We sell linear motion parts online to small machine builders, who buy one or two at a time. We need a toothed belt linear axis with its motor and controller on board, because too many kits come back wrongly matched or badly tensioned.

1. Stroke 500 mm, horizontal, payload 4 kg.
2. Speed 1.3 m/s, acceleration 5 m/s², feed force 65 N.
3. The slide takes, one at a time, 1,800 N vertically, 600 N sideways, 29.1 N m about the travel direction and 31.8 N m about the cross axis.
4. Life 5,000 km of travel.
5. At most 750 mm long, 110 mm wide and 200 mm high, plugs included. At most 6 kg.
6. It fits our foot clamps: body 60 mm wide, with a groove 3 mm deep along each side, open from 3.5 to 7.3 mm above the base.
7. It fits our load plates: four M4 screws on 54.6 x 47.8 mm, two 5 mm centring sleeves 47.8 mm apart.
8. IP40, with a G1/8 port for sealing air.
9. 24 V DC, at most 150 W. Customers' cables are M12: 4-pin T-coded for power, 8-pin A-coded for signals and IO-Link. A 100 N tug on either does no harm.
10. An outside safety relay can cut motor power while the logic stays on.
11. Both end positions can be taught at the axis, without a computer.
12. Customers can exchange the motor, on a NEMA 23 face, without touching the belt's tension.
13. It survives a full-speed, full-load run into either end, and a 0.8 m drop in its carton.
14. 6,000 a year, at a factory cost of 340 euros.

The maker is a mid-sized machinery firm with machining, grinding, presswork, welding, finishing and electronics assembly. Regular suppliers cover castings, forgings, extrusions, plastics, rubber, sheet metal and standard parts.

---

## What the slide asks for

The moving parts weigh about 0.48 kg (estimate), so 4.48 kg moves in all.

- Acceleration: 4.48 × 5 = 22 N. I allow 15 N of friction for strip, guide and belt, to be tested. The 65 N feed force therefore governs: 65 + 15 = 80 N at the belt.
- Run into the end: ½ × 4.48 × 1.3² = 3.8 J.
- Carton dropped on its end: the unpowered slide brings 0.48 × 9.81 × 0.8 = 3.8 J. One buffer size serves both cases.

## Belt on edge, motor upright

The width limit decides the layout. The belt runs on edge above a ball rail, both pulley axes are vertical, and the motor stands on the end.

| Choice | Taken | Alternative | Why it loses |
|---|---|---|---|
| Motor | upright | sideways, belt lying flat | 60 body + 43 coupling housing + 71.5 motor = 174.5 mm wide; limit 110 |
| Controller | on the motor's side | on its top | 180 + 41 = 221 mm high; limit 200 |
| Guide | recirculating balls | plain plastic bearings | 1,800 N × 0.2 = 360 N of friction, against 65 N of thrust |
| Pulley | 26 teeth | 32 teeth | 80 N × 15.28 mm = 1.22 N m; the motor holds 1.1 |
| Pulley support | own bearings and a coupling | on the motor's shaft | the belt goes slack whenever the motor comes off |
| End pieces | die-cast | milled from solid | far more cutting time on 6,000 sets a year; the cost aim rules it out |

## From motor to belt

With 26 teeth of 3 mm the feed is 78 mm a turn, so 1.3 m/s is 1,000 rpm. The pitch radius is 12.41 mm and 80 N needs 0.99 N m. A size 57 hybrid stepper holds 1.1 N m, so it drives directly; a smaller servo would add a reducer to the cost. The margin is only a tenth. A magnetic encoder on the rear shaft end closes the loop.

Pretension is about 80 N a span (estimate). The motor can add 1.1 / 0.01241 = 89 N, so one span sees up to 169 N and a pulley up to about 250 N. On the drive side a 6000 and a 6900 bearing share this almost equally. The coupling, rated 7.5 N m, passes torque only.

## A slide that passes through a closed slot

A 0.1 mm stainless strip, 37 mm wide, covers the 26 mm slot and is held down by two magnetic strips. It rises 10 mm through the slide over two acetal deflectors. The bend radius of 31.4 mm gives 190,000 × 0.1 / (2 × 31.4) = 303 MPa, little over half hard 301's fatigue limit of about 550 MPa.

The slide hangs its load on two pillars, about 6 x 18 mm each and each weakened by a 3 mm peg hole. 29.1 N m gives 29,100 × 9.7 / 4,700 = 60 MPa there, under A380's yield of about 160 MPa, before notch and fatigue.

The same moment tips the rail over its 7.5 mm half-width: 29,100 / 7.5 = 3,880 N. If one rail screw takes it all, the 3 mm of floor under its head shears at 3,880 / (π × 8.5 × 3) = 48 MPa, about half its shear yield, before preload.

## Belt ends, tension and end stops

An open-ended belt of 456 teeth needs no special loop length. Six teeth of each end lie in an open toothed jaw on the slide, under a screwed plate.

The idler runs in a fork on two 4 mm pins in the end cap, and an M6 screw draws it outward. The 3.5 mm of travel takes up 7 mm of belt, more than two teeth. Both rings of the idler's bearings are pressed, so these are ordered with C3 clearance.

The drive stops 1 mm short of the buffers. A buffer is 29 mm long, of 85 Shore A, and takes 3.8 J in about 8 mm with 1.1 kN (estimate, to be tested). One of 14 mm would need 2.2 kN, too much for the guide under a tall payload (item 13 below). The slide then still clears the idler's flanges by about 12 mm, and at the motor end its cover clears the bearing plate by about 11 mm.

A plain buffer 7 mm thick would buckle once it is shortened by 3.29 × (7 / 29)² = 19%, and the end run shortens it by 8 / 29 = 28%. Two 3 mm steel pins therefore stand 17 mm deep inside each buffer. Their bores are 25 mm deep, so the buffer can shorten along them.

## Motor, controller and cables

The motor is a frameless kit between our own castings, since the rear one also carries encoder and controller. The power board sheds its heat through two gap pads into the controller's cast body.

Load and logic supplies come in on separate plugs, so a relay can cut the first alone. Three keys, six lamps and a level scale serve for teaching. The M12 shells are held by ring nuts on the lid, so a tug does not reach the solder joints.

No cable moves. Four phase leads and one encoder cable pass from motor to controller through a grommet and a bush.

## Pieces and how they are made

| Pieces | Material | Process | What it asks of the shape |
|---|---|---|---|
| Profile, coupling housing, idler fork | aluminium 6063-T6 | extruded, sawn, machined | one constant section |
| Slide, belt clamp, end cap, drive housing, bearing plate, motor flange, rear shield, controller body and lid | aluminium A380 | die-cast; seats and threads cut where needed | draft; stock on fitted faces |
| Slide cover, deflectors | acetal | injection moulded | windows formed by the halves |
| Light guide; buffers | PC; TPU | injection moulded | drafted pegs; barbed stems |
| Key strip, lead grommet | silicone | compression moulded | simple parting |
| Pulleys | stainless 304 | turned, hobbed, ground | separate flanges, so the hob can run out |
| Motor shaft, idler spacer and bushes | stainless 303 | turned; shaft ground | plain diameters |
| Clamp plate, pulley flanges; strip clamps | stainless 304; 301 | blanked | flat |
| Cover strip | stainless 301, hard and so magnetic | slit, sheared | rounded edges |
| Motor lid | aluminium 5052-H32 | blanked, countersunk | flat |
| Three boards | FR4 | reflowed | – |

Guide, belt, motor kit, coupling, bearings, plugs, magnets and fasteners are bought.

## Building it and getting back in

1. On a bench, join slide, guide, drive head, idler and belt, and close the belt clamp.
2. Draw this train into the profile from the motor end; ledges carry the fork. Fix the drive housing and screw the rail down from below.
3. Lay the strip, fit the end cap, tension the belt, fit the cover and clamp the strip.
4. Build motor and controller as one unit and bolt it on.

Four M4 bolts release the motor, and its coupling half lifts out of the spider. The strip's clamp screws are reached from above. The rail's screws are reached only with the axis off its bed.

## Check against the brief

1. Stroke 500 mm: met, 502 mm between buffers. Payload 4 kg: met, 39 N on a 13.4 kN guide.
2. 1.3 m/s and 5 m/s²: to be tested, since a stepper's torque falls with speed. 65 N: not shown, as 0.99 of 1.1 N m rests on guessed friction; at speed and in continuous duty to be worked out from the motor's torque curve and tested.
3. Slide loads: 29.1 N m isn't shown until notch, fatigue and preload are worked out; the other loads and the guide's moment rating are to be tested.
4. 5,000 km: the guide alone gives (13.4 / 1.8)³ × 50 km = 20,600 km at 1,800 N, but a constant 29.1 N m leaves (13.4 / 3.88)³ × 50 km = 2,060 km, and a constant 31.8 N m, as 31.8 × 6 / 62 = 3.08 kN (estimate), about 4,100 km; both miss. Unless the buyer limits the share of these moments, the guide must be larger; belt and strip to be tested.
5. Size: met, 706 x 99 x 180 mm of 750 x 110 x 200. Mass: met, 5.3 of 6 kg.
6. Foot clamps: met, 60 mm wide, grooves 3 mm deep from 3.5 to 7.3.
7. Load plates: met, M4 on 54.6 x 47.8 mm, sleeves 47.8 apart.
8. G1/8 port: met, in the end cap. IP40: to be tested; the slide cover's 1 mm gap may let the 1 mm test wire in and must shrink.
9. Supply: met, 24 × (5.3 + 0.3) = 134 W of 150. M12 plugs: met, T- and A-coded. 100 N tug: to be tested.
10. Separate cut-off: met, but only with the outside relay.
11. Teaching at the axis: keys and lamps are there; to be tested with the controller's software.
12. Motor exchange and NEMA 23 face: met, 38.1 mm pilot, 47.14 mm hole square.
13. End run: the guide holds by calculation; to be tested with the motor still pushing, up to 0.7 J more. The payload's share of the knock, 1.1 kN × 4 / 4.48 = 0.98 kN, acts at least 42 mm above the buffer and briefly tips the slide with 41 N m, over the 31.8 N m of item 3. A 4 kg steel cube, centred 40 mm higher, makes it 0.98 × 82 = 80 N m, while the guide bears about 13,400 × 62 / 6 = 138 N m for a moment (estimate from its load rating and the block's 62 mm of steel). Buffers of 14 mm would make it 161 N m; the longer ones cost 30 mm of axis, which item 5 allows. Carton drop: to be tested.
14. 6,000 a year: met by the processes chosen. Cost: not costed, which must be done before release; direct drive, die castings and the bought guide serve it.

Still open:

- The slotted profile is an open section and twists easily, so it relies on the customer's bed; the clamp spacing must be worked out.
- There is no brake; without power the slide moves by hand, and coasts about 3.8 J / 15 N = 0.25 m from full speed. I must ask the buyer about a brake.
- The thrust margin is thin, and more strip friction would eat it; then a stronger motor is needed.

design.py (build123d, millimetres) builds the pieces and their assembly, and ends with product, the parts list, where each made piece names the folder of its shop programs. Its other words: bodies: what moves as one, the first standing still; joins: how the copies of a body hold; joints: a tree, each at 0 in the pose drawn; stops: copies that meet at the end of a range; couples: gears, screws, belts and cables; cables: drawn only; order: each copy with the way it comes from, and how far; show: about six seconds of the product at work; bends: pressed aside as the other moves; in_place: wound, tied or threaded where it sits; carries: the load of its use; yearly: how many are made in a year; spec: the ratings, loads, sizes and flows of such a product; drives: what moves each axis; tools: tool points with their payload. Part 1 of 3:

FILE: design.py
"""Toothed belt axis, size 60, 500 mm stroke, with a closed-loop stepper and its controller.

x runs along the profile toward the motor, z is up from the profile's base, and the plugs face -y.
"""
import math
from dataclasses import dataclass

from build123d import *


# Profile
stroke, overrun = 500, 1
length, width, height = 633, 60, 59.5
floor_t, wall_y, port_wall_y = 7, 24.5, 19.5
slot_w, lip_z, lip_haunch = 26, 55, 1.5
ledge_y, ledge_t, ledge_gap = 21, 2, 0.25
port_y, port_low, port_high = 24.5, 13.7, 52.3
port_core, port_slit, port_thread = 4.2, 2.4, 15
groove_depth, low_groove, high_groove, top_groove = 3, (3.5, 7.3), (35.3, 40.3), (22.6, 26.6)
sensor_depth = 3.7  # for 4 mm C-slot switches
scribe_z = (11.7, 46.7)
dowel_y, dowel_z = 14, 3.8
magnet_y, magnet_w, magnet_t, magnet_floor = 16, 3, 1.2, 57.65
ports = [(s * port_y, z) for z in (port_low, port_high) for s in (-1, 1)]

# Size 15 ball guide with a long block
rail_w, rail_h, rail_length, rail_pitch, rail_screws = 15, 13, 627, 60, 11
block_w, block_length, block_steel, block_top = 34, 79.4, 62, floor_t + 24
block_holes = [(x, y) for x in (-17, 17) for y in (-13, 13)]
rail_holes = [(k - (rail_screws - 1) / 2) * rail_pitch for k in range(rail_screws)]

# Belt drive: HTD 3M belt, H3M grooves to ISO 13050, 26 teeth, 78 mm a turn
belt_pitch, pulley_teeth, span_teeth = 3, 26, 215
belt_z = 45.8
belt_w, belt_back, tooth_h, tooth_r = 12, 1.2, 1.2, 0.87
groove_h, groove_r, groove_flank, groove_tip = 1.28, 0.91, 7, 0.2
pitch_r = belt_pitch * pulley_teeth / math.tau
pulley_r = pitch_r - 0.38
pulley_w, hub_d, flange_bore, flange_d, flange_t = 13, 20, 20.2, 27, 1
drive_x = 669.3
idler_x = drive_x - span_teeth * belt_pitch

# Slide and its cover
slide_x, slide_top = 571, 72
land_x, land_in, land_out, land_gap = 34, 20.1, 27.7, 9
thread_x, thread_y, cover_screw_x, sleeve_seat = 27.3, 23.9, 8.3, 1.3
pad_x, pad_y, pad_top, flag_x, flag_z = 17, 29.3, 66.4, 14, 63.3
deck_x, deck_z, deck_slope, deck_gap = 26, 59.6, 1.2, 0.4
shoulder_y, gap_z, switch_magnet_x = 19, 69, 21
neck_y, neck_low, haunch_z, pocket_top = slot_w / 2 - 0.6, 56, 54, 58.8
stem_x, stem_y, pillar_w, web_y, base_top, pocket_z = (-12, 18), 9, 6, 2, 36.8, 35.4
foot_x, foot_y, foot_z, foot_top, screw_seat_y, screw_seat_z = 21.5, 19, 29.9, 35.6, 9.3, 34.8
nose_x, nose_t, nose_z, tongue_top, block_seat_x, block_seat_r = 43, 2.9, 25.5, 34.2, 35.5, 6.5
cover_x, cover_y, cover_corner, cover_z, cover_top, cover_wall = 41.5, 29.7, 37.6, 60.5, 71.2, 1.7
band_y, band_flat, band_drop, band_proud, ear_flat, ear_drop, relief_x, relief_h = 20.4, 26, 2.4, 1, 32, 1.6, 23, 0.6
lip_gap, lip_top, land_play, cover_fillet = 0.4, 68.2, 0.25, 0.9

# Belt clamp; it lies toward the motor, to clear the idler
clamp_x, clamp_teeth, clamp_h, clamp_squeeze, clamp_plate_t = sum(stem_x) / 2, 12, 15, 0.1, 2.5
lug_x, lug_z, clamp_screw_x, clamp_screw_z = 9.5, 31.4, 4.5, 36.6
clamp_face = pulley_r + belt_back - clamp_squeeze
clamp_screws = [(x, clamp_screw_z) for x in (-clamp_screw_x, clamp_screw_x)]
clamp_pegs = [(x, stem_y, belt_z) for x in (stem_x[0] + pillar_w / 2, stem_x[1] - pillar_w / 2)]
belt_phase = (slide_x + clamp_x + belt_pitch / 2 - idler_x) % belt_pitch

# Cover strip; the wave's radius of 31.4 bends it to 300 MPa, little over half its fatigue limit
strip_w, strip_z = 37, 59
strip_t, strip_from, strip_to = 0.1, 0.3, length + 6
hump_flat, hump_run, hump_rise = 5.5, 34, 10
hump_angle = 2 * math.atan(hump_rise / hump_run)
hump_r = hump_run / math.sin(hump_angle) / 2
deflector_t, deflector_w, deflector_z = 3, 12, 60.4
deflector_pegs, peg_hole, peg_floor = (4, 11), 5.4, 60
presser_l, presser_w, presser_t, presser_room = 5, 36, 1.5, 60.9

# End cap and idler
lift, cap_t, cap_top = 0.5, 10, 64.5
bridge_y, bridge_top, bridge_front, bridge_bow, bridge_back = 20.3, 65.3, -7, 3.3, 5.7
cap_set_x, cap_set_y, air_z = 2.8, 11.2, 19.6
cap_seat, tension_seat, housing_seat, rail_seat = 4, 4.6, 5.3, 4
buffer_z, buffer_w, buffer_t, buffer_h, buffer_stem = 30, 26, 7, 29, 5
buffer_pin_d, buffer_pin_l, buffer_pin_y, buffer_bore = 3, 22, 8, 25  # the bores are deeper than the pins, so that the buffer can shorten
buffer_reach = overrun + nose_x + buffer_h
cap_buffer_x, housing_buffer_x = slide_x - stroke - buffer_reach, slide_x + buffer_reach - drive_x
cap_boss_x, take_up, guide_y, guide_z, guide_l, guide_seat = -3, 3.5, 17.5, 39.6, 16, 4.5
guide_bore = guide_l - guide_seat + 0.5  # runs on through the root of the fork's lower arm, so that the pins are free over the whole take-up
fork_gap, fork_arm, fork_wall, fork_tip, fork_w, wing_y, wing_top = 16.4, 3, 9.3, 4.5, slot_w - 0.6, wall_y - 0.7, 44.6
fork_back, fork_out = idler_x - cap_boss_x - take_up, fork_gap / 2 + fork_arm
guides = [(y, guide_z) for y in (-guide_y, guide_y)]
idler_spacer, idler_pin_d, bush_collar_d, bush_collar = 3, 4, 8.7, 1.6

# Drive housing, bearing plate and coupling housing; x from the motor's axis
stock = 0.4
housing_front, housing_rear, plate_top = length - drive_x, 27, 65.5
plate_set_x, plate_set_y = housing_front + 3.2, 8.2
shelf_z, shelf_t, roof_z, lower_pilot, upper_pilot = buffer_z, 6.6, 53.6, 32, 38.08
lower_pilot_z, upper_pilot_z, low_bearing_z, top_bearing_z = 55.5, 68, 27.2, 57
fin_r, fin_z, fin_t, fin_front, fin_flare = 14.2, 43.4, 4, -10, 20
screw_bosses = (port_y - 1.1, port_low, 13), (port_y, port_high, 10.9)  # y, z and diameter; the upper ones also hang on the roof
bell_front, bell_top, bell_seat = -28.3, 108.5, 5.5
bell_screws = [(x, y) for x in (-18, 18) for y in (-17, 17)]
coupling_z, coupling_d, coupling_hub, coupling_gap = 70.5, 30, 11, 13

# Motor; z from its flange face. NEMA 23 face: 47.14 hole square, 38.1 pilot
motor_x, motor_y, scallop_x, scallop_y, scallop_r = 54, 56.4, 17.4, 18.9, 5
bolt_square, pilot_d, pilot_h = 47.14, 38.1, 1.6
motor_flange_t, stator_z, stator_top, shield_top, motor_lid_t = 4.5, 10, 41.5, 69, 2.5
motor_bolts = [(x * bolt_square / 2, y * bolt_square / 2) for x in (-1, 1) for y in (-1, 1)]
tie_screws = [(x, y) for x in (-22.5, 22.5) for y in (-15, 15)]
rotor_d, stator_bore, yoke_r, pole_w, shoe_r, coil_room = 32.16, 32.3, 22.2, 7, 18, 24.2
rotor_teeth, pole_slots, pole_slot_w, pole_slot_h, shoe_w = 50, 5, 1.2, 0.8, 12
rotor_z, rotor_half, rotor_magnet = 11.8, 12.7, 2.5
front_bearing_z, rear_bearing_z, bulkhead_z, bulkhead_top = 2, 42.5, 51.1, 53.5
shaft_out, shaft_top, encoder_z, encoder_screw_x, encoder_socket_y = 20.5, 55, 58.5, 12.5, -10.5
lead_z, lead_d, lead_pitch, lead_window, encoder_window_z = 46.5, 1.5, 3, 13, 61.6

# Controller; x along the profile, y up from its middle, z out from the motor's side
box_w, box_h, box_z, box_seat, neck_w, neck_h, neck_z = 41, 64, 148.3, 28.4, 34, 60, 2.8
seam_z, panel_z, hood_z, hood_y, box_wall = 17.2, 23.6, 29.6, 10.3, 2.2
lid_screw_x, lid_screw_y, lid_seat = 17.3, 29, 3
plug_x, plug_y, plug_collar, plug_tip, plug_key = 10.3, 19, 14, 40.6, 135
roof_t, nut_h, nut_seat, plug_flange_t, plug_flats = 4.2, 3, 2.7, 1.6, 12.6
plug_foot, carrier_d, pin_play = 10, 9.6, 0.2
# Plug faces: pin circle radius, pin diameter, and the angles of pins 1, 2 and so on from the key
power_pins = (2.9, 1.5, (-45, 45, 135, 225))  # T-coded, IEC 61076-2-111
logic_pins = (2.75, 0.8, (-33, 33, 90, 135, 180, 225, 270, None))  # A-coded, IEC 61076-2-101; pin 8 stands in the middle
lamp_x, lamp_y, lamp_pitch, lamp_d = 11.4, -25.9, 4.9, 2.8
scale_x, scale_y, scale_pitch, scale_l, scale_w = 16, -13.5, 4, 2.5, 1.6
box_floor, board_t, power_z, post_h = 3, 1.6, 5.4, 11
logic_z = power_z + board_t + post_h
posts = [(-13.3, 4.5), (13.3, 4.5), (0, -24.3)]
box_screws = [(x, y) for x in (-11, 11) for y in (12, 24.5)]
key_y, key_pitch, key_w, key_z = -12, 8, 3.6, 15.1
stack_y, motor_socket_y, bridge_x, gap_pad_y, gap_pad_l = 12.8, -15, 12.6, -13, 22
lead_y, encoder_y = (bell_top + z - box_z for z in (lead_z, encoder_window_z))
leads, crimp_depth = [(k - 1.5) * lead_pitch for k in range(4)], 5.5
plugs = [(x, plug_y) for x in (-plug_x, plug_x)]
lamps = [(lamp_x, lamp_y + k * lamp_pitch) for k in range(6)]
levels = [(scale_x, scale_y + k * scale_pitch) for k in range(-2, 3)]
lid_screws = [(x, y) for y in (-lid_screw_y, lid_screw_y) for x in (-lid_screw_x, lid_screw_x)]

WAYS = {"+X": (1, 0, 0), "-X": (-1, 0, 0), "+Y": (0, 1, 0), "-Y": (0, -1, 0), "+Z": (0, 0, 1), "-Z": (0, 0, -1)}
THREADS = {2.5: (0.45, 2.05), 3: (0.5, 2.5), 4: (0.7, 3.3), 5: (0.8, 4.2), 6: (1, 5), 9.728: (0.907, 8.8)}  # pitch, tap drill; 9.728 is G1/8
UP, DOWN = (Align.CENTER, Align.CENTER, Align.MIN), (Align.CENTER, Align.CENTER, Align.MAX)
CUT = Mode.SUBTRACT


@dataclass
class Holes:
    """Like holes whose mouths face one way. kind: drill, flat (flat-bottomed), mill (a shallow fitting seat), tap, ream, bore, or lead for the chamfer alone; lead: the 45 degree chamfer at the mouth."""
    side: str
    spots: list
    d: float
    depth: float
    kind: str = "drill"
    lead: float = 0
    through: bool = False
    drilled: float = 0

    def __post_init__(self):
        if self.kind == "tap" and not self.drilled:
            self.drilled = self.depth + (0 if self.through else 2.5 * THREADS[self.d][0])


def drill(*sets):
    """Cuts holes in the piece that is being built."""
    for holes in sets:
        with Locations(*[Plane(spot, z_dir=WAYS[holes.side]) for spot in holes.spots]):
            Cylinder(holes.d / 2, holes.depth, align=DOWN, mode=CUT)
            if holes.drilled > holes.depth:
                Cylinder(THREADS[holes.d][1] / 2, holes.drilled, align=DOWN, mode=CUT)
            if holes.lead:
                Cone(holes.d / 2, holes.d / 2 + holes.lead, holes.lead, align=DOWN, mode=CUT)


def peg(side, spots, d, h, draft=2.5, mode=Mode.ADD):
    """Drafted bosses or cored holes: d across at their spots, narrowing toward side."""
    with Locations(*[Plane(spot, z_dir=WAYS[side]) for spot in spots]):
        Cone(d / 2, d / 2 - h * math.tan(math.radians(draft)), h, align=UP, mode=mode)


def across(x, way=1):
    """A sketch plane square to the profile, with z up."""
    return Plane((x, 0, 0), x_dir=(0, way, 0), z_dir=(way, 0, 0))


def level(z, way=1):
    """A level sketch plane that faces up, or down with its v along -y."""
    return Plane((0, 0, z), x_dir=(1, 0, 0), z_dir=(0, 0, way))


def along(y, way=-1):
    """An upright sketch plane along the profile that faces -y with z up, or +y with its v along -z."""
    return Plane((0, y, 0), x_dir=(1, 0, 0), z_dir=(0, way, 0))


def span(u0, u1, v0, v1, r=0, mode=Mode.ADD):
    """A rectangle between limits in the sketch that is being drawn."""
    with Locations(((u0 + u1) / 2, (v0 + v1) / 2)):
        if r:
            RectangleRounded(abs(u1 - u0), abs(v1 - v0), r, mode=mode)
        else:
            Rectangle(abs(u1 - u0), abs(v1 - v0), mode=mode)


def flare(u0, u1, v0, v1, draft, mode=Mode.ADD):
    """A trapezoid that runs from u0 to u1 at v0, and widens toward v1."""
    more = abs(v1 - v0) * math.tan(math.radians(draft))
    outline([(u0, v0), (u1, v0), (u1 + more, v1), (u0 - more, v1)], mode)


def block(x0, x1, y0, y1, z0, z1, mode=Mode.ADD):
    """A box between limits in the piece that is being built."""
    with Locations(((x0 + x1) / 2, (y0 + y1) / 2, (z0 + z1) / 2)):
        Box(abs(x1 - x0), abs(y1 - y0), abs(z1 - z0), mode=mode)


def edges_at(piece, axis, at):
    """The edges that lie in the plane square to that axis."""
    return [e for e in piece.edges() if all(abs(getattr(e @ t, axis) - at) < 0.001 for t in (0, 0.3, 1))]


def outline(points, mode=Mode.ADD):
    """A polygon through points, in either sense."""
    turn = sum(a[0] * b[1] - a[1] * b[0] for a, b in zip(points, points[1:] + points[:1]))
    Polygon(*(points if turn > 0 else points[::-1]), align=None, mode=mode)


def both_sides(half):
    """A half outline that starts and ends beside the vertical axis, with its mirror image."""
    return half + [(-u, v) for u, v in half[::-1]]


def turned(points):
    """A body of revolution about z from (radius, z) points."""
    with BuildPart() as body:
        with BuildSketch(Plane.XZ):
            outline(points)
        revolve(axis=Axis.Z)
    return body.part


def ring(bore, outside, h, edge=0):
    r, R = bore / 2, outside / 2
    return turned([(r, 0), (R - edge, 0), (R, edge), (R, h - edge), (R - edge, h), (r, h)] if edge else [(r, 0), (R, 0), (R, h), (r, h)])


# ---------------------------------------------------------------- profile and guide

def profile_section():
    side, datum = width / 2, rail_w / 2 + 0.5
    with BuildSketch() as section:
        span(-side, side, 0, height, 1)
        outline(both_sides([(datum, floor_t), (datum, floor_t + 1.5), (datum + 2.5, floor_t + 1.5), (datum + 4, floor_t), (port_wall_y, floor_t),
                            (port_wall_y, port_low + 3.5), (port_wall_y + 2, port_low + 5.3), (wall_y, port_low + 5.3), (wall_y, port_high - 5.3),
                            (port_wall_y + 2, port_high - 5.3), (port_wall_y, port_high - 3.5), (port_wall_y, lip_z - lip_haunch), (slot_w / 2, lip_z),
                            (slot_w / 2, strip_z), (strip_w / 2 + 0.5, strip_z), (strip_w / 2 + 0.5, height + 1)]), CUT)
        span(-datum, -rail_w / 2, floor_t, floor_t + 1.5)  # the rail is set against this edge
        fillet([v for v in section.vertices() if port_wall_y - 0.1 < abs(v.X) < wall_y + 0.1 and floor_t - 0.1 < v.Y < lip_z + 0.1], 1)
        for s in (-1, 1):  # ledges that carry the idler's fork until the end cap's pins take it
            top = belt_z - fork_out - ledge_gap
            span(s * ledge_y, s * (wall_y + 1), top - ledge_t, top, 0.6)
        for y in (-port_y, port_y):  # open screw channels below; the upper corners carry the lips and stay solid
            with Locations((y, port_low)):
                Circle(port_core / 2, mode=CUT)
            span(y, y * 0.7, port_low - port_slit / 2, port_low + port_slit / 2, mode=CUT)
        back = side - groove_depth
        (a, b), (c, d), (e, f) = low_groove, high_groove, top_groove
        for s in (-1, 1):
            for groove in ([(side, a), (side - 1.3, a), (side - 2, a - 0.8), (back, a - 0.8), (back, b), (side, b)],
                           [(side, c), (side - 1.3, c), (side - 2, c - 0.8), (back, c - 0.8), (back, d - 2), (side, d)],
                           [(e, height), (e, height - 1), (e - 0.6, height - 1.5), (e - 0.6, height - sensor_depth), (f + 0.6, height - sensor_depth), (f + 0.6, height - 1.5), (f, height - 1), (f, height)],
                           *([(side, z - 0.4), (side - 0.3, z), (side, z + 0.4)] for z in scribe_z)):
                outline([(s * y, z) for y, z in groove], CUT)
            span(s * magnet_y - magnet_w / 2 - 0.2, s * magnet_y + magnet_w / 2 + 0.2, magnet_floor, strip_z, mode=CUT)
    return section.sketch


profile_floor_holes = [Holes("-Z", [(length / 2 + x, 0, 0) for x in rail_holes], 5.5, floor_t, through=True),
                       Holes("-Z", [(length / 2 + x, 0, 0) for x in rail_holes], 9.5, rail_seat, "flat")]
profile_end_holes = [holes for side, x in (("-X", 0), ("+X", length)) for holes in (
    Holes(side, [(x, y, z) for y, z in ports], 5, port_thread, "tap"),
    Holes(side, [(x, y, dowel_z) for y in (-dowel_y, dowel_y)], 2.98, 6, "ream", 0.3))]


def make_profile():
    section = profile_section()
    with BuildPart() as profile:
        with BuildSketch(across(0)):
            add(section)
        extrude(amount=length)
        drill(*profile_floor_holes, *profile_end_holes)
    return profile.part


def rail_section(gap=0):
    y = rail_w / 2 + gap
    return both_sides([(y, -gap), (y, 4), (y - 1.6, 5.6), (y - 1.6, 7.6), (y, 9.2), (y, rail_h - 1.5 + gap), (y - 1.5, rail_h + gap)])


def make_rail():
    with BuildPart() as rail:
        with BuildSketch(across(0)):
            outline(rail_section())
        extrude(amount=rail_length / 2, both=True)
        drill(Holes("-Z", [(x, 0, 0) for x in rail_holes], 5, 8.5, "flat"))
    return rail.part


def make_ball_block():
    top = block_top - floor_t
    with BuildPart() as carriage:
        with BuildSketch(across(0)):
            span(-block_w / 2, block_w / 2, 3, top, 0.5)
        extrude(amount=block_steel / 2, both=True)
        with BuildSketch(across(0)):  # ball return caps with their wipers
            span(-block_w / 2 + 0.5, block_w / 2 - 0.5, 3.3, top - 1.7, 2)
        extrude(amount=block_length / 2, both=True)
        with BuildSketch(across(0)):
            outline(rail_section(0.05))
        extrude(amount=block_length, both=True, mode=CUT)
        drill(Holes("+Z", [(x, y, top) for x, y in block_holes], 4, 5.5, "flat"))
    return carriage.part


def make_magnetic_strip():
    with BuildPart() as strip:
        Box(length - 2, magnet_w, magnet_t, align=UP)
    return strip.part


def hump_side(lift_by, start, end):
    """Draws the strip's path over the slide, lift_by above its middle plane, from x = start to end about the slide's middle."""
    base, foot = strip_z + strip_t / 2, hump_flat + hump_run
    hollow, crown = hump_r - lift_by, hump_r + lift_by
    for s, far in ((-1, start), (1, end)):
        turn = (s * (foot - hollow * math.sin(hump_angle)), base + hump_r - hollow * math.cos(hump_angle))
        Line((far, base + lift_by), (s * foot, base + lift_by))
        TangentArc((s * foot, base + lift_by), turn, tangent=(-s, 0))
        TangentArc((s * hump_flat, base + hump_rise - hump_r + crown), turn, tangent=(s, 0))
    Line((-hump_flat, base + hump_rise + lift_by), (hump_flat, base + hump_rise + lift_by))


def under_strip(gap):
    """All that lies more than gap under the strip where it passes the slide."""
    with BuildPart() as room:
        with BuildSketch(Plane.XZ):
            with BuildLine():
                hump_side(-strip_t / 2 - gap, -cover_x, cover_x)
                Polyline((-cover_x, strip_z - gap), (-cover_x, belt_z), (cover_x, belt_z), (cover_x, strip_z - gap))
            make_face()
        extrude(amount=width, both=True)
    return room.part


def make_cover_strip():
    start, end = strip_from - slide_x, strip_to - slide_x
    with BuildPart() as strip:
        with BuildSketch(Plane.XZ):
            with BuildLine():
                hump_side(-strip_t / 2, start, end)
                hump_side(strip_t / 2, start, end)
                for x in (start, end):
                    Line((x, strip_z), (x, strip_z + strip_t))
            make_face()
        extrude(amount=strip_w / 2, both=True)
    return strip.part


def make_strip_clamp():
    with BuildPart() as plate:
        with BuildSketch():
            RectangleRounded(presser_l, presser_w, 1)
        extrude(amount=presser_t)
    return plate.part


# ---------------------------------------------------------------- slide

def under_deck():
    """All that lies under the slide's deck, whose underside rises to both sides for draft."""
    with BuildPart() as room:
        with BuildSketch(across(0)):
            rise = 100 * math.tan(math.radians(deck_slope))
            outline([(0, deck_z), (100, deck_z + rise), (100, -50), (-100, -50), (-100, deck_z + rise)])
        extrude(amount=100, both=True)
    return room.part


def cast_slide_stem():
    """All of the slide that hangs inside the profile."""
    with BuildPart() as stem:
        with BuildSketch(along(0)) as foot:  # its noses meet the buffers ahead of the ball block
            inner = nose_x - nose_t
            outline(both_sides([(inner, foot_z), (inner, nose_z), (nose_x, nose_z), (nose_x, tongue_top), (foot_x + 1, tongue_top), (foot_x, foot_top)]))
            fillet(foot.vertices(), 0.8)
        extrude(amount=foot_y, taper=1)
        with BuildSketch(along(0)) as pillars:  # two pillars and a web, haunched under the deck
            (back, front), end = stem_x, deck_x - 0.5
            outline([(1 - foot_x, block_top), (foot_x - 1, block_top), (foot_x - 1, base_top), (front, base_top), (front, haunch_z - 1), (end, deck_z - 0.3), (end, deflector_z),
                     (-end, deflector_z), (-end, deck_z - 0.3), (back, haunch_z), (back, base_top), (1 - foot_x, base_top)])
            fillet([v for v in pillars.vertices() if back - 0.1 < v.X < front + 0.1], 2)
        extrude(amount=stem_y, taper=1.5)
        with BuildSketch(along(0)):  # neck
            outline(both_sides([(front - 2, neck_low), (end - 0.3, deck_z - 0.2), (end - 0.3, deflector_z)]))
        extrude(amount=neck_y, taper=1.5)
        with BuildSketch(along(-neck_y, 1)):
            span(back + pillar_w - 0.2, front - pillar_w + 0.2, -pocket_z, -pocket_top, 2)
        extrude(amount=neck_y - web_y, taper=3, mode=CUT)
        fillet(edges_at(stem, "Y", -web_y), 0.8)
        mirror(about=Plane.XZ)
        with BuildSketch(along(1, 1)):  # boss of the belt clamp's screws
            with Locations((0, -clamp_screw_z)):
                SlotCenterToCenter(2 * clamp_screw_x, 6.8)
        extrude(amount=stem_y - 1, taper=3)
        peg("-Y", [(x, stem_y, z) for x, z in clamp_screws], 2.5, 7.5, 3, CUT)  # cored leads
        with BuildSketch(level(foot_z - 1)) as way:  # for the belt clamp's lug
            flare(-lug_x - 1, lug_x + 1, stem_y, foot_y + 1, 1.5)
            fillet(way.vertices().sort_by(Axis.Y)[:2], 1)
        extrude(amount=base_top - foot_z, mode=CUT)
    return stem.part


def cast_slide():
    below, stem, crown, bed = under_deck(), cast_slide_stem(), under_strip(deck_gap), under_strip(deflector_t)
    with BuildPart() as channel:  # for the deflectors
        with BuildSketch(across(0)):
            flare(-deflector_w / 2 - 0.1, deflector_w / 2 + 0.1, deflector_z, slide_top, 3)
        extrude(amount=deck_x + 1, both=True)
        add(bed, mode=CUT)
    with BuildPart() as deck:  # it fills the room under the strip's wave
        with BuildSketch(level(deck_z)):
            Rectangle(2 * deck_x, 2 * land_in + 2)
        extrude(amount=hump_rise, taper=1)
        add(crown, mode=Mode.INTERSECT)
        add(channel.part, mode=CUT)
    with BuildPart() as slide:
        add(deck.part)
        for s in (-1, 1):
            for x, y0, y1, top in ((land_x, land_in, land_out, slide_top + stock), (pad_x, thread_y, pad_y, pad_top), (deck_x + 2, shoulder_y, thread_y, gap_z)):
                with BuildSketch(level(deck_z)):
                    span(-x, x, s * y0, s * y1, 0.8)
                extrude(amount=top - deck_z, taper=1)
            with BuildSketch(along(s * thread_y)):  # seat of a cover screw
                flare(-s * cover_screw_x - land_gap / 2 + 0.1, -s * cover_screw_x + land_gap / 2 - 0.1, gap_z, slide_top + 1, 2)
            extrude(amount=land_out - land_in, both=True, mode=CUT)
        add(below, mode=CUT)
        add(stem)
        peg("-Z", [(s * x, 0, gap_z) for s in (-1, 1) for x in deflector_pegs], peg_hole, gap_z - peg_floor, 3, CUT)
    return slide.part


slide_holes = [
    Holes("+Z", [(x, y, slide_top) for x in (-thread_x, thread_x) for y in (-thread_y, thread_y)], 4, slide_top - deck_z, "tap", 0.3, True),
    Holes("+Z", [(0, y, slide_top) for y in (-thread_y, thread_y)], 5, sleeve_seat, "mill"),  # H7, for 5 x 2.4 centring sleeves
    Holes("+Z", [(s * cover_screw_x, -s * thread_y, gap_z) for s in (-1, 1)], 3, gap_z - deck_z, "tap", through=True),
    Holes("+Z", [(x, y, gap_z) for x, y in block_holes], 3.3, gap_z - neck_low, "flat", through=True),  # for the block screws' hexagon key
    Holes("-Z", [(x, y, block_top) for x, y in block_holes], 4.5, base_top - block_top, through=True),
    Holes("-Z", [(s * switch_magnet_x, s * thread_y, deck_z) for s in (-1, 1)], 4.1, 2.9, "flat"),
    Holes("-Y", [(x, -pad_y, flag_z) for x in (-flag_x, flag_x)], 3, 5, "tap"),
    Holes("+Y", [(x, pad_y, flag_z) for x in (-flag_x, flag_x)], 3, 5, "tap"),
    Holes("+Y", clamp_pegs, 3, 3, lead=0.3),
    Holes("+Y", [(x, stem_y, z) for x, z in clamp_screws], 3, stem_y + web_y, "tap", through=True, drilled=stem_y + web_y + 2)]


def make_slide():
    casting = cast_slide()
    with BuildPart() as slide:
        add(casting)
        block(-land_x, land_x, -width, width, slide_top, slide_top + 1, CUT)
        with BuildSketch(level(block_top, -1)):  # seat of the ball block
            RectangleRounded(2 * block_seat_x, block_w + 0.1, block_seat_r)
        extrude(amount=block_top - foot_z + 1, mode=CUT)
        for s in (-1, 1):  # seats of the ball block's screws
            block(-nose_x, nose_x, s * screw_seat_y, s * width, screw_seat_z, base_top, CUT)
        drill(*slide_holes)
    return slide.part


def cover_dips(flat, drop, y, lower=0):
    """What the cover loses between -y and y, where it falls away beyond x = flat at both ends."""
    top = cover_top - lower
    with BuildPart() as dips:
        with BuildSketch(Plane.XZ):
            with BuildLine():
                TangentArc((flat, top), (cover_x + 0.2, top - drop), tangent=(1, 0))
                Polyline((cover_x + 0.2, top - drop), (cover_x + 0.2, top + 1), (flat, top + 1), (flat, top))
            make_face()
        extrude(amount=y, both=True)
        mirror(about=Plane.YZ)
    return dips.part


def cover_skin():
    band, ears = cover_dips(band_flat, band_drop, band_y), cover_dips(ear_flat, ear_drop, width)
    quarter = [(cover_x, band_y - 0.3), (cover_x - band_proud, band_y), (cover_corner, cover_y)]
    with BuildPart() as skin:
        with BuildSketch(level(cover_z)) as plan:
            outline(both_sides([(x, -y) for x, y in quarter[::-1]] + quarter))
            fillet([v for v in plan.vertices() if abs(v.Y) > cover_y - 0.1], 1.5)
        extrude(amount=cover_top - cover_z, taper=1)
        add([band, ears], mode=CUT)
        with BuildSketch(Plane.XZ):  # bevel on the band's brow
            brow = cover_top - band_drop
            for s in (-1, 1):
                outline([(s * (cover_x - band_proud), brow + 0.4), (s * (cover_x + 1), brow + 0.4), (s * (cover_x + 1), brow - 1.6)])
        extrude(amount=band_y, both=True, mode=CUT)
    return skin.part


cover_holes = Holes("+Z", [(s * cover_screw_x, -s * thread_y, cover_top) for s in (-1, 1)], 3.3, cover_top - gap_z, lead=1.3, through=True)


def cover_windows():
    """What the cover's sides lose for the switch flag's pads."""
    with BuildPart() as windows:
        for s in (-1, 1):
            with BuildSketch(Plane.XZ.offset(s * cover_y)) as window:
                outline(both_sides([(relief_x + 0.6, cover_z - 1), (relief_x, cover_z + relief_h), (pad_x + 0.6, cover_z + relief_h), (pad_x + 0.3, pad_top + 0.4)]))
                fillet(window.vertices().group_by(Axis.Y)[-1], 1.3)
            extrude(amount=cover_wall + 0.3, both=True)
    return windows.part


def make_slide_cover():
    skin, windows, dips, inner = cover_skin(), cover_windows(), cover_dips(band_flat, band_drop, width, cover_wall), cover_y - cover_wall
    with BuildPart() as room:
        with BuildSketch(level(cover_z)) as plan:
            x, corner = cover_x - cover_wall, cover_corner - cover_wall + 0.4
            outline(both_sides([(corner, -inner), (x - 0.6, -band_y + 1), (x - 0.6, band_y - 1), (corner, inner)]))
            fillet(plan.vertices(), 1.2)
        extrude(amount=cover_top - cover_wall - cover_z, taper=0.7)
        add(dips, mode=CUT)
        fillet([e for e in room.edges() if e.bounding_box().min.Z > cover_z + 1], cover_fillet)  # where the roof meets the walls
    with BuildPart() as cover:
        add(skin)
        add(room.part, mode=CUT)
        for s in (-1, 1):
            with BuildSketch(level(lip_top, -1)):  # lips that lay the strip back on its magnets
                span(s * (cover_x - cover_wall - 0.5), s * (cover_x - 1), -strip_w / 2 + 1, strip_w / 2 - 1)
            extrude(amount=lip_top - strip_z - strip_t - lip_gap, taper=1)
            x = s * cover_screw_x
            block(x - land_gap / 2, x + land_gap / 2, -s * (land_in + 0.3), -s * (inner + 0.3), gap_z, cover_top - 1)
            for x0, x1 in ((-land_x - land_play, x - land_gap / 2 + 0.5), (x + land_gap / 2 - 0.5, land_x + land_play)):  # windows for the lands
                with BuildSketch(level(gap_z - 1.5)):
                    span(x0, x1, -s * (land_in - land_play), -s * (land_out + 0.15), 0.5)
                extrude(amount=5, taper=1, mode=CUT)
        add(windows, mode=CUT)
        drill(cover_holes)
    return cover.part


def make_strip_deflector():
    """It lies in the deck's channel, where two pegs locate it; the strip and the cover keep it down."""
    ramp, bed = under_strip(0), under_strip(deflector_t)
    with BuildPart() as deflector:
        with BuildSketch(level(deflector_z)):
            span(0.1, deck_x, -deflector_w / 2, deflector_w / 2, 1)
        extrude(amount=hump_rise, taper=0.6)
        add(bed, mode=CUT)
        peg("-Z", [(x, 0, gap_z) for x in deflector_pegs], peg_hole - 0.2, gap_z - peg_floor - 0.4, 3)
        add(ramp, mode=Mode.INTERSECT)
    return deflector.part


clamp_half = clamp_teeth * belt_pitch / 2 + 0.5
clamp_outline = [(-lug_x, lug_z), (lug_x, lug_z), (lug_x, belt_z - clamp_h / 2), *((clamp_x + sx * clamp_half, belt_z + sz * clamp_h / 2) for sx, sz in ((1, -1), (1, 1), (-1, 1), (-1, -1))),
                 (-lug_x, belt_z - clamp_h / 2)]
clamp_corner, clamp_hole = 1.3, 3.4


def clamp_plan():
    with BuildSketch() as plan:
        outline(clamp_outline)
        fillet(plan.vertices(), clamp_corner)
    return plan.sketch


def belt_groove(rim):
    """Draws an H3M groove that opens toward +u, in a rim at u = rim."""
    centre, flank = rim - groove_h + groove_r, math.radians(groove_flank)
    u, v = centre - groove_r * math.sin(flank), groove_r * math.cos(flank)
    mouth = v + (rim + 1 - u) * math.tan(flank)
    with BuildSketch() as groove:
        with BuildLine():
            ThreePointArc((u, v), (rim - groove_h, 0), (u, -v))
            Polyline((u, -v), (rim + 1, -mouth), (rim + 1, mouth), (u, v))
        make_face()
    return groove.sketch


def make_belt_clamp():
    """The belt's ends are laid into its open face, six teeth each. The plate then comes down on the lug and both rims, which limit the squeeze."""
    plan, groove, bed = clamp_plan(), belt_groove(pulley_r), belt_w / 2 + 0.1
    with BuildPart() as clamp:
        with BuildSketch(along(stem_y, 1)):
            add(plan)
            mirror(about=Plane.XZ, mode=Mode.REPLACE)
        extrude(amount=clamp_face - stem_y, taper=1.5)
        with BuildSketch(across(clamp_x)):
            outline([(pulley_r, belt_z - bed), (clamp_face, belt_z - bed - 0.1), (clamp_face, belt_z + bed + 0.1), (pulley_r, belt_z + bed)])
        extrude(amount=clamp_half + 1, both=True, mode=CUT)
        with BuildSketch(level(belt_z)):
            with Locations((clamp_x, 0)):
                with GridLocations(belt_pitch, 0, clamp_teeth, 1):
                    add(groove, rotation=90)
        extrude(amount=bed, both=True, mode=CUT)
        peg("-Y", clamp_pegs, 2.9, 2.4, 2)
        peg("-Y", [(x, clamp_face, z) for x, z in clamp_screws], clamp_hole + 0.6, clamp_face - stem_y, 4, CUT)
    return clamp.part


def make_clamp_plate():
    plan = clamp_plan()
    with BuildPart() as plate:
        with BuildSketch():
            add(plan)
            with Locations(*clamp_screws):
                Circle(clamp_hole / 2, mode=CUT)
        extrude(amount=clamp_plate_t)
    return plate.part


def make_belt():
    run = span_teeth * belt_pitch
    wrap = math.pi * pitch_r

    def spot(s, r):
        """The point at radius r from the pulleys' centre line, s along the pitch line from where the near span leaves the drive pulley."""
        s %= 2 * (run + wrap)
        way, s = (1, s) if s < run + wrap else (-1, s - run - wrap)
        a = max(s - run, 0) / pitch_r
        return way * (run / 2 - min(s, run) - r * math.sin(a)), -way * r * math.cos(a)

    land, tip, edges = pulley_r + 0.02, pulley_r - tooth_h, []
    tooth = ((-tooth_r, land), (-tooth_r, tip + tooth_r), (0, tip), (tooth_r, tip + tooth_r), (tooth_r, land), (belt_pitch - tooth_r, land))
    for k in range(2 * span_teeth + pulley_teeth):
        a, b, c, d, e, f = (spot(belt_phase + k * belt_pitch + ds, r) for ds, r in tooth)
        edges += [Edge.make_line(a, b), Edge.make_three_point_arc(b, c, d), Edge.make_line(d, e), Edge.make_line(e, f)]
    with BuildPart() as belt:
        with BuildSketch():
            SlotCenterToCenter(run, 2 * (pulley_r + belt_back))
            add(Face(Wire(edges)), mode=CUT)
        extrude(amount=belt_w / 2, both=True)
    return belt.part


# ---------------------------------------------------------------- end cap and idler

def buffer_stems(x):
    return [(x, 0, buffer_z)]


def buffer_pins(x):
    return [(x, y, buffer_z) for y in (-buffer_pin_y, buffer_pin_y)]


def cast_end_cap():
    side, pocket = width / 2, cap_t - 3.5
    with BuildPart() as bridge:
        with BuildSketch(across(0, -1)):
            span(-bridge_y, bridge_y, cap_top - 2, bridge_top)
        extrude(amount=-bridge_front, taper=1.5)
        bow = (bridge_y ** 2 + bridge_bow ** 2) / (2 * bridge_bow)
        with Locations((bridge_front + bow, 0, cap_top)):
            Cylinder(bow, 10, mode=Mode.INTERSECT)
        with BuildSketch(across(0)):
            span(-bridge_y, bridge_y, height + 0.1, bridge_top)
            span(-presser_w / 2 - 0.4, presser_w / 2 + 0.4, height, presser_room - 0.1, mode=CUT)
        extrude(amount=bridge_back, taper=1.5)
    with BuildPart() as cap:
        with BuildSketch(across(0, -1)):
            span(-side, side, lift, cap_top, 0.8)
        extrude(amount=cap_t, taper=1.3)  # draft
        with BuildSketch(across(0, -1)) as room:
            boss_y, rim_y, boss = port_y - 6.5, side - 3.3, 6.5
            outline(both_sides([(boss_y, floor_t), (boss_y, port_low + boss), (rim_y, port_low + boss), (rim_y, port_high - boss), (boss_y, port_high - boss),
                                (boss_y, belt_z + fork_gap / 2 + fork_arm + 0.6)]))
            fillet(room.vertices(), 2.5)
        extrude(amount=pocket, taper=3.5, mode=CUT)
        peg("+X", [(-pocket, 0, belt_z)], 18, pocket + cap_boss_x, 4)
        peg("+X", [(-pocket, y, z) for y, z in guides], 8.6, pocket + cap_boss_x, 4)
        with BuildSketch(across(-pocket)) as seat:  # seat of the buffer and boss of the air port
            x, low, high = buffer_w / 2 + 1, buffer_z - buffer_t / 2 - 0.5, buffer_z + buffer_t / 2 + 0.4
            outline(both_sides([(8, air_z), (8, low), (x, low), (x, high)]))
            fillet([v for v in seat.vertices() if v.Y > air_z + 1], 1.5)
            with Locations((0, air_z)):
                Circle(8)
        extrude(amount=pocket + cap_buffer_x, taper=3)
        fillet(edges_at(cap, "X", -pocket), 0.6)
        peg("-X", [(0, y, dowel_z + 1.6) for y in (-port_y + 2, port_y - 2)], 4.6, pocket, 4, CUT)  # cores in the heavy corners
        add(bridge.part)
        for spots, d, depth in (([(-cap_t, y, z) for y, z in ports], 8.2, cap_seat - stock), ([(-cap_t, 0, belt_z)], 10.7, tension_seat - stock), ([(-cap_t, 0, air_z)], 8.2, 6)):
            peg("+X", spots, d, depth, 4, CUT)
        peg("-X", [(0, y, z) for y, z in ports], 5, 4.5, 4, CUT)
        peg("-X", buffer_stems(cap_buffer_x), 3.6, buffer_stem, 4, CUT)
        peg("-X", [(cap_boss_x, y, z) for y, z in guides], 3.4, guide_seat - 1, 5, CUT)
    return cap.part


cap_holes = [
    Holes("-X", [(-cap_t, y, z) for y, z in ports], 5.5, cap_t, through=True),
    Holes("-X", [(-cap_t, y, z) for y, z in ports], 9.1, cap_seat, "flat"),
    Holes("-X", [(-cap_t, 0, belt_z)], 6.6, cap_t + cap_boss_x, through=True),
    Holes("-X", [(-cap_t, 0, belt_z)], 11.5, tension_seat, "flat"),
    Holes("-X", [(-cap_t, 0, air_z)], 9.728, cap_t + cap_buffer_x, "tap", 0.3, True),  # G1/8 sealing air port
    Holes("+X", [(0, y, dowel_z) for y in (-dowel_y, dowel_y)], 3.1, 5, lead=0.3),
    Holes("+X", buffer_stems(cap_buffer_x), 4, buffer_stem + 0.5, lead=0.3),
    Holes("+X", buffer_pins(cap_buffer_x), 2.98, buffer_stem + 0.5, "ream", 0.3),
    Holes("+X", [(cap_boss_x, y, z) for y, z in guides], 3.98, guide_seat + 0.5, "ream", 0.3),
    Holes("+Z", [(cap_set_x, y, bridge_top) for y in (-cap_set_y, cap_set_y)], 4, bridge_top - presser_room + 0.1, "tap", through=True)]


def make_end_cap():
    casting = cast_end_cap()
    with BuildPart() as cap:
        add(casting)
        drill(*cap_holes)
    return cap.part


def fork_section():
    with BuildSketch() as section:
        span(-fork_back, fork_tip, -fork_out, fork_out)
        span(fork_wall - fork_back, fork_tip, -fork_gap / 2, fork_gap / 2, mode=CUT)
        fillet(section.vertices(), 0.8)
    return section.sketch


fork_holes = [Holes("+Z", [(0, 0, fork_out)], idler_pin_d - 0.02, 2 * fork_out, "ream", 0.3, True),
              Holes("-X", [(-fork_back, 0, 0)], 6, fork_wall, "tap", 0.5, True),
              Holes("-X", [(-fork_back, y, z - belt_z) for y, z in guides], 4.04, guide_bore, "ream", 0.6, True)]


def make_idler_fork():
    """Its wings slide on the end cap's two pins, which keep the idler square. The tension screw draws it outward; it meets the cap before the screw's tip can touch the belt."""
    section = fork_section()
    with BuildPart() as fork:
        with BuildSketch(Plane.XZ):
            add(section)
        extrude(amount=wing_y, both=True)
        for s in (-1, 1):
            block(-fork_back, fork_tip, s * fork_w / 2, s * wing_y, wing_top - belt_z, fork_out, CUT)
        drill(*fork_holes)
    return fork.part


def cut_belt_grooves():
    """Cuts the pulley's teeth in the piece that is being built; z = 0 is the belt's middle."""
    groove = belt_groove(pulley_r)
    with BuildSketch() as wheel:
        Circle(pulley_r)
        with PolarLocations(0, pulley_teeth, 180 / pulley_teeth):
            add(groove, mode=CUT)
        fillet([v for v in wheel.vertices() if math.hypot(v.X, v.Y) > pulley_r - 0.001 and abs(v.Y) > 0.001], groove_tip)
    with BuildSketch() as gaps:
        Circle(pulley_r + 1)
        add(wheel.sketch, mode=CUT)
    extrude(gaps.sketch, amount=pulley_w / 2, both=True, mode=CUT)


pulley_end = pulley_w / 2 + flange_t
pulley_rim = [(hub_d / 2, -pulley_end), (hub_d / 2, -pulley_w / 2), (pulley_r, -pulley_w / 2), (pulley_r, pulley_w / 2), (hub_d / 2, pulley_w / 2), (hub_d / 2, pulley_end)]
idler_seat, idler_lip = 14.985, 13  # for two 696 bearings
idler_bore = [(idler_seat / 2 + 0.4, pulley_end), (idler_seat / 2, pulley_end - 0.4), (idler_seat / 2, -pulley_w / 2), (idler_lip / 2, -pulley_w / 2), (idler_lip / 2, -pulley_end)]


def make_idler_pulley():
    blank = turned(pulley_rim + idler_bore)
    with BuildPart() as pulley:
        add(blank)
        cut_belt_grooves()
    return pulley.part


def make_pulley_flange():
    return ring(flange_bore, flange_d, flange_t)


idler_spacer_d = (13.2, 14.9)


def make_idler_spacer():
    return ring(*idler_spacer_d, idler_spacer)


bush_bore, bush_spigot, bush_tip = idler_pin_d + 0.1, 6.006, 0.5  # the spigot is 6 m5
bush_outside = [(bush_spigot / 2 - 0.3, bush_tip), (bush_spigot / 2, bush_tip + 0.3), (bush_spigot / 2, pulley_w / 2), (bush_collar_d / 2, pulley_w / 2), (bush_collar_d / 2, pulley_w / 2 + bush_collar)]


def make_idler_bush():
    """One is pressed into each bearing before this goes into the pulley; their tips stay apart, so that the balls carry no axial load, and their collars stand between the fork's arms."""
    top = pulley_w / 2 + bush_collar
    return turned([(bush_bore / 2, bush_tip), *bush_outside, (bush_bore / 2 + 0.4, top), (bush_bore / 2, top - 0.4)])


def make_buffer():
    """Of 85 Shore A, it takes the 3.8 J of the full load at full speed in 8 mm, with 1.1 kN. Two pins inside keep it from buckling."""
    stems = [(0, 0)]
    with BuildPart() as buffer:
        with BuildSketch():
            RectangleRounded(buffer_t, buffer_w, 1.5)
        extrude(amount=buffer_h, taper=1)
        fillet(edges_at(buffer, "Z", buffer_h), 0.6)
        peg("-Z", stems, 4.2, buffer_stem, 1)
        peg("-Z", [(x, y, -k * buffer_stem / 3) for x, y in stems for k in (1, 2)], 4.6, 1.2, 14)  # barbs
        peg("+Z", [(0, y, 0) for y in (-buffer_pin_y, buffer_pin_y)], buffer_pin_d + 0.7, buffer_bore, 0.5, CUT)
    return buffer.part


# ---------------------------------------------------------------- drive housing and coupling

def housing_core_pin():
    """The stepped core that casts the pilot bore and the lower bearing's seat."""
    step = roof_z - 2
    return turned([(0, height + stock), (lower_pilot / 2 - 0.3, height + stock), (lower_pilot / 2 - 0.7, step), (11, step - 1), (10.5, low_bearing_z - 3), (0, low_bearing_z - 3)])

def cast_drive_housing():
    side, front, pin = width / 2, housing_front - stock, housing_core_pin()
    wall, room, channel = side - 3.3, housing_rear - 4.5 - front, 3.8
    with BuildPart() as fin:  # leads the belt's end round the pulley when it is pushed in
        with BuildSketch(across(front + room + 1, -1)):
            span(-wall - 1, wall + 1, fin_z - fin_t / 2, fin_z + fin_t / 2)
        extrude(amount=front + room + 1 - fin_front, taper=1.5)
        with BuildSketch(level(fin_z)):
            Circle(fin_r)
            lean = math.radians(fin_flare)
            x, y = fin_r * math.sin(lean), fin_r * math.cos(lean)
            outline([(x, y), (fin_front - 1, y + (x - fin_front + 1) * math.tan(lean)), (fin_front - 1, -y - (x - fin_front + 1) * math.tan(lean)), (x, -y)])
        extrude(amount=fin_t, both=True, mode=CUT)
    with BuildPart() as housing:
        with BuildSketch(Plane.XZ):
            outline([(front, lift - 0.3), (housing_rear, lift + 0.4), (housing_rear, height + stock), (front, height + stock)])
        extrude(amount=side, both=True)
        fillet(housing.edges().filter_by(Axis.Z).group_by(Axis.X)[-1], 0.6)
        with BuildSketch(across(front)) as upper:  # belt chamber
            outline(both_sides([(14, shelf_z + shelf_t / 2), (17, shelf_z + 1.8), (wall, shelf_z + 1.8), (wall, port_high - channel - 1.5), (port_y + channel, port_high - channel + 1),
                                (port_y + channel, port_high + channel), (port_y - channel, port_high + channel), (port_y - channel - 1, roof_z)]))
            fillet(upper.vertices(), 1.4)
        extrude(amount=room, taper=1, mode=CUT)
        with BuildSketch(across(front)) as lower:
            outline(both_sides([(dowel_y - 5, 4.5), (dowel_y - 2.5, floor_t), (dowel_y + 2.5, floor_t), (dowel_y + 5, 4.5), (wall, 4.5), (wall, port_low - channel - 1.5), (port_y + channel, port_low - channel + 1),
                                (port_y + channel, port_low + channel - 1), (wall, port_low + channel + 1.5), (wall, shelf_z - 1.8), (17, shelf_z - 1.8), (14, shelf_z - shelf_t / 2)]))
            fillet(lower.vertices(), 1.4)
        extrude(amount=room, taper=1, mode=CUT)
        with BuildSketch(across(front)):  # the shelf stands back for the buffer
            span(-wall + 1.5, wall - 1.5, shelf_z - shelf_t, shelf_z + shelf_t)
        extrude(amount=housing_buffer_x - front, taper=3, mode=CUT)
        add(fin.part)
        for y, z, d in screw_bosses:  # behind the screws' seats
            peg("-X", [(front + room, s * y, z) for s in (-1, 1)], d, 4.2, 3)
        peg("-X", [(housing_rear, y, z) for y, z in ports], 8.2, housing_seat - stock, 4, CUT)
        add(pin, mode=CUT)
    return housing.part


housing_holes = [
    Holes("+Z", [(0, 0, height)], lower_pilot + 0.02, height - roof_z + 1.5, "bore", 0.5, True),
    Holes("+Z", [(0, 0, shelf_z + shelf_t / 2 + 1)], 22, shelf_t + 2.5, "bore", 0.8, True),  # the 6900 bearing floats in it
    Holes("+Z", [(x, y, height) for x, y in bell_screws], 4, height - roof_z + 1.3, "tap", through=True),
    Holes("+X", [(housing_rear, y, z) for y, z in ports], 5.5, 9, through=True),
    Holes("+X", [(housing_rear, y, z) for y, z in ports], 9.1, housing_seat, "flat"),
    Holes("-X", [(housing_front, y, dowel_z) for y in (-dowel_y, dowel_y)], 3.1, 5, lead=0.3),
    Holes("-X", buffer_stems(housing_buffer_x), 4, buffer_stem + 0.5, lead=0.3),
    Holes("-X", buffer_pins(housing_buffer_x), 2.98, buffer_stem + 0.5, "ream", 0.3)]
strip_bed = (strip_to - drive_x + 0.5, strip_w / 2 + 0.5)


def make_drive_housing():
    casting = cast_drive_housing()
    with BuildPart() as housing:
        add(casting)
        block(housing_front - 1, housing_front, -width, width, -1, height + 1, CUT)
        block(housing_front, housing_rear + 1, -width, width, height, height + 1, CUT)
        with BuildSketch(level(strip_z)):  # bed of the strip's end
            span(housing_front - 5, strip_bed[0] + 1, -strip_bed[1], strip_bed[1], 2.5)
        extrude(amount=1, mode=CUT)
        drill(*housing_holes)
    return housing.part


def cast_bearing_plate():
    with BuildPart() as plate:
        with BuildSketch(level(height)):
            span(housing_front, housing_rear, -width / 2, width / 2, 0.6)
        extrude(amount=plate_top - height, taper=1.5)
        peg("+Z", [(0, 0, plate_top)], upper_pilot + 2 * stock, upper_pilot_z - plate_top, 3)
        peg("-Z", [(0, 0, height)], lower_pilot + 2.5 * stock, height - lower_pilot_z, 3)
        peg("-Z", [(0, 0, upper_pilot_z)], 25.5, upper_pilot_z - top_bearing_z - stock, 2.5, CUT)
        peg("-Z", [(0, 0, top_bearing_z + stock)], 21, top_bearing_z + stock - lower_pilot_z, 5, CUT)
        with BuildSketch(level(height)):  # room for the strip's clamp
            span(housing_front - 2, strip_bed[0], -presser_w / 2 - 0.5, presser_w / 2 + 0.5, 0.8)
        extrude(amount=presser_room - height, taper=5, mode=CUT)
    return plate.part


plate_holes = [Holes("+Z", [(0, 0, upper_pilot_z)], 26, upper_pilot_z - top_bearing_z, "bore", 0.4),  # for the 6000 bearing
               Holes("+Z", [(x, y, plate_top) for x, y in bell_screws], 4.5, plate_top - height, through=True),
               Holes("+Z", [(plate_set_x, y, plate_top) for y in (-plate_set_y, plate_set_y)], 4, plate_top - presser_room, "tap", through=True)]
clip_z, clip_groove_d, clip_groove_w = top_bearing_z + 8, 27.2, 1.3  # DIN 472 groove for a 26 bore


def make_bearing_plate():
    casting = cast_bearing_plate()
    with BuildPart() as plate:
        add(casting)
        for d, z0, z1, way in ((upper_pilot, plate_top, upper_pilot_z, 1), (lower_pilot - 0.02, height, lower_pilot_z, -1)):
            add(turned([(d / 2, z0), (d / 2 + 2, z0), (d / 2 + 2, z1), (d / 2 - 0.4, z1), (d / 2, z1 - way * 0.4)]), mode=CUT)
        drill(*plate_holes)
        with Locations((0, 0, clip_z)):
            Cylinder(clip_groove_d / 2, clip_groove_w, align=UP, mode=CUT)
    return plate.part


# The pulley's shaft from its lower end; z = 0 is the belt's middle. Journals are 10 m5.
journal, shoulder = 10.01 / 2, 6.5
drive_low, drive_seat, drive_clip, drive_top = (z - belt_z for z in (low_bearing_z, top_bearing_z, clip_z, coupling_z + coupling_hub))
drive_shaft = [(journal - 0.4, drive_low), (journal, drive_low + 0.4), (journal, drive_low + 6), (shoulder, drive_low + 6), (shoulder, -pulley_end), *pulley_rim,
               (shoulder, pulley_end), (shoulder, drive_seat), (journal, drive_seat), (journal, drive_top - 0.5), (journal - 0.5, drive_top)]
shaft_groove_d, shaft_groove_w = 9.6, 1.1  # DIN 471 groove for a 10 shaft


def make_drive_pulley():
    blank = turned([(0, drive_low), *drive_shaft, (0, drive_top)])
    groove = ring(shaft_groove_d, 12, shaft_groove_w)
    with BuildPart() as pulley:
        add(blank)
        with Locations((0, 0, drive_clip)):
            add(groove, mode=CUT)
        cut_belt_grooves()
    return pulley.part


def bell_section():
    with BuildSketch() as section:
        span(bell_front, housing_rear, -width / 2, width / 2, 0.8)
        Circle(pilot_d / 2 - 0.45, mode=CUT)
    return section.sketch


bell_h = bell_top - plate_top
bell_holes = [Holes("+Z", [(0, 0, bell_h)], pilot_d + 0.02, bell_h, "bore", 0.4, True),  # NEMA 23 pilot
              Holes("+Z", [(x, y, bell_h) for x, y in bell_screws], 7.5, bell_seat, "flat"),
              Holes("-Z", [(x, y, 0) for x, y in bell_screws], 4.5, bell_h - bell_seat, through=True),
              Holes("+Z", [(x, y, bell_h) for x, y in motor_bolts], 4, 9.5, "tap"),
              Holes("-Z", [(0, 0, 0)], pilot_d + 0.02, 1, "lead", 0.4)]


def make_coupling_housing():
    section = bell_section()
    with BuildPart() as bell:
        extrude(section, amount=bell_h)
        drill(*bell_holes)
    return bell.part


def sectors(angles, half_angle, bore):
    with BuildSketch() as fans:
        for a in angles:
            with Locations(Rot(0, 0, a)):
                reach = coupling_d * math.tan(math.radians(half_angle))
                outline([(0, 0), (coupling_d, -reach), (coupling_d, reach)])
        Circle(coupling_d / 2, mode=Mode.INTERSECT)
        Circle(bore / 2, mode=CUT)
    return fans.sketch


hub_screw = (10, -3.5, 5)


def make_coupling_hub(bore):
    jaws = sectors((90, 270), 22, 15)
    with BuildPart() as hub:
        Cylinder(coupling_d / 2, coupling_hub, align=UP)
        with BuildSketch(level(coupling_hub)):
            add(jaws)
        extrude(amount=coupling_gap - 1.5)
        drill(Holes("-Z", [(0, 0, 0)], bore, coupling_hub, lead=0.4))
        block(0, coupling_d, -0.5, 0.5, 0, coupling_hub, CUT)
        x, y, z = hub_screw
        drill(Holes("+Y", [(x, y, z)], 6, 12), Holes("-Y", [(x, y, z)], 3.4, -y), Holes("-Y", [(x, 0, z)], 3, 13))
    return hub.part


def make_coupling_spider():
    legs = sectors((45, 135, 225, 315), 23, 12)
    with BuildPart() as spider:
        with BuildSketch():
            add(legs)
            Circle(7.3)
            Circle(5.2, mode=CUT)
        extrude(amount=coupling_gap - 3)
    return spider.part


# ---------------------------------------------------------------- motor

def motor_outline(inset=0):
    x, y = motor_x / 2 - inset, motor_y / 2 - inset
    with BuildSketch() as plan:
        Rectangle(2 * x, 2 * y)
        for sx in (-1, 1):
            for sy in (-1, 1):
                span(sx * (scallop_x - inset), sx * motor_x, sy * (scallop_y - inset), sy * motor_y, scallop_r + inset, CUT)
        fillet([v for v in plan.vertices() if abs(v.X) > x - 0.01 or abs(v.Y) > y - 0.01], 1.8 - inset)
    return plan.sketch


register_d, register_h, face_stock = stator_bore - 0.03, 1, 0.3
pry_notch = (-14.5, -8, 1.8)


def cast_motor_flange():
    plan = motor_outline()
    with BuildPart() as flange:
        with BuildSketch(level(-face_stock)):
            RectangleRounded(motor_x, motor_y, 2.8)
        extrude(amount=motor_flange_t + face_stock, taper=1.5)
        with BuildSketch(level(-face_stock)):
            add(plan)
        extrude(amount=stator_z + 2 * face_stock, taper=1.5)
        peg("-Z", [(0, 0, -face_stock)], pilot_d + 2 * stock, pilot_h - face_stock, 5)
        peg("-Z", [(0, 0, stator_z + face_stock)], 2 * coil_room, stator_z + face_stock - motor_flange_t, 4, CUT)
        peg("+Z", [(0, 0, motor_flange_t)], register_d + 1.5, stator_z + register_h - motor_flange_t, 4)
        fillet([e for e in edges_at(flange, "Z", motor_flange_t) if e.is_closed], 0.5)
        peg("-Z", [(0, 0, stator_z + register_h)], 21.6, stator_z + register_h - front_bearing_z - stock, 3, CUT)
        peg("-Z", [(0, 0, front_bearing_z + stock)], 17, front_bearing_z + stock + pilot_h, 4, CUT)
        with BuildSketch(level(-face_stock)):
            span(-motor_x / 2 - 2, -motor_x / 2 + 1.8, *pry_notch[:2])
        extrude(amount=pry_notch[2] + face_stock, taper=5, mode=CUT)
    return flange.part


flange_holes = [Holes("+Z", [(0, 0, stator_z + register_h)], 22, stator_z + register_h - front_bearing_z, "bore", 0.4),  # for the 608 bearing
                Holes("+Z", [(x, y, stator_z) for x, y in tie_screws], 3, stator_z, "tap", through=True),
                Holes("-Z", [(x, y, 0) for x, y in motor_bolts], 4.5, motor_flange_t, through=True)]


def faced_round_spigot(d, z, tip):
    """What the cutter takes round a spigot of diameter d that runs from the face at z to tip."""
    way = math.copysign(1, tip - z)
    return turned([(d / 2, z), (d / 2 + 20, z), (d / 2 + 20, tip), (d / 2 - 0.3, tip), (d / 2, tip - way * 0.3)])


def make_motor_flange():
    casting = cast_motor_flange()
    with BuildPart() as flange:
        add(casting)
        add(faced_round_spigot(pilot_d - 0.03, 0, -pilot_h), mode=CUT)
        add(faced_round_spigot(register_d, stator_z, stator_z + register_h), mode=CUT)
        drill(*flange_holes)
    return flange.part


shield_draft = 0.9  # the sides lean in for the die
shield_pad_x, coil_roof, lead_roof, bush_d = 15, 49, 48.5, 9


def cast_rear_shield():
    plan, bottom = motor_outline(), stator_top - face_stock
    with BuildPart() as shield:
        with BuildSketch(level(bottom)):
            add(plan)
        extrude(amount=shield_top - bottom, taper=shield_draft)
        with BuildSketch(level(bottom)):  # pad for the controller
            span(-shield_pad_x, shield_pad_x, -box_seat - 0.75, -coil_room)
        extrude(amount=shield_top - bottom, taper=shield_draft)
        peg("+Z", [(0, 0, bottom)], 2 * coil_room, coil_roof - bottom, 3.5, CUT)
        with BuildSketch(level(bottom)):  # way out for the phase leads
            span(-lead_window / 2, lead_window / 2, -box_seat - 2, -yoke_r + 1)
        extrude(amount=lead_roof - bottom, taper=3.5, mode=CUT)
        peg("-Z", [(0, 0, coil_roof)], register_d + 1.6, coil_roof - stator_top + register_h, 3.5)
        peg("+Z", [(0, 0, stator_top - register_h)], 21.6, bulkhead_z - stock - stator_top + register_h, 3, CUT)
        peg("-Z", [(0, 0, shield_top)], 2 * coil_room, shield_top - bulkhead_top, 2.5, CUT)
        peg("+Z", [(x, 0, bulkhead_top) for x in (-encoder_screw_x, encoder_screw_x)], 6.4, encoder_z - bulkhead_top, 4)
        fillet(edges_at(shield, "Z", bulkhead_top), 0.8)
        peg("+Z", [(0, 0, bulkhead_z - stock)], 14, bulkhead_top - bulkhead_z + stock, 5, CUT)
    return shield.part


shield_holes = [Holes("-Z", [(0, 0, stator_top - register_h)], 22, bulkhead_z - stator_top + register_h, "bore", 0.4),  # for the 608 bearing
                Holes("+Z", [(x, y, shield_top) for x, y in tie_screws], 3.4, shield_top - stator_top, through=True),
                Holes("+Z", [(x, 0, encoder_z) for x in (-encoder_screw_x, encoder_screw_x)], 2.5, 4.4, "tap"),
                Holes("-Y", [(x, -box_seat, box_z + y - bell_top) for x, y in box_screws[::2]], 3, 6, "tap"),
                Holes("-Y", [(x, -box_seat, box_z + y - bell_top) for x, y in box_screws[1::2]], 3, 9, "tap", through=True),
                Holes("-Y", [(0, -box_seat, encoder_window_z)], bush_d, 6, lead=0.4, through=True)]


def make_rear_shield():
    casting = cast_rear_shield()
    with BuildPart() as shield:
        add(casting)
        add(faced_round_spigot(register_d, stator_top, stator_top - register_h), mode=CUT)
        block(-motor_x, motor_x, -box_seat - 2, -box_seat, stator_top - 1, shield_top + 1, CUT)
        drill(*shield_holes)
    return shield.part


motor_lid_inset = 0.4
motor_lid_holes = [Holes("+Z", [(x, y, motor_lid_t) for x, y in tie_screws], 3.4, motor_lid_t, lead=1.25, through=True)]


def make_motor_lid():
    plan = motor_outline(motor_lid_inset)
    with BuildPart() as lid:
        extrude(plan, amount=motor_lid_t)
        drill(*motor_lid_holes)
    return lid.part


stack_h, tooth_pitch = stator_top - stator_z, 360 / rotor_teeth
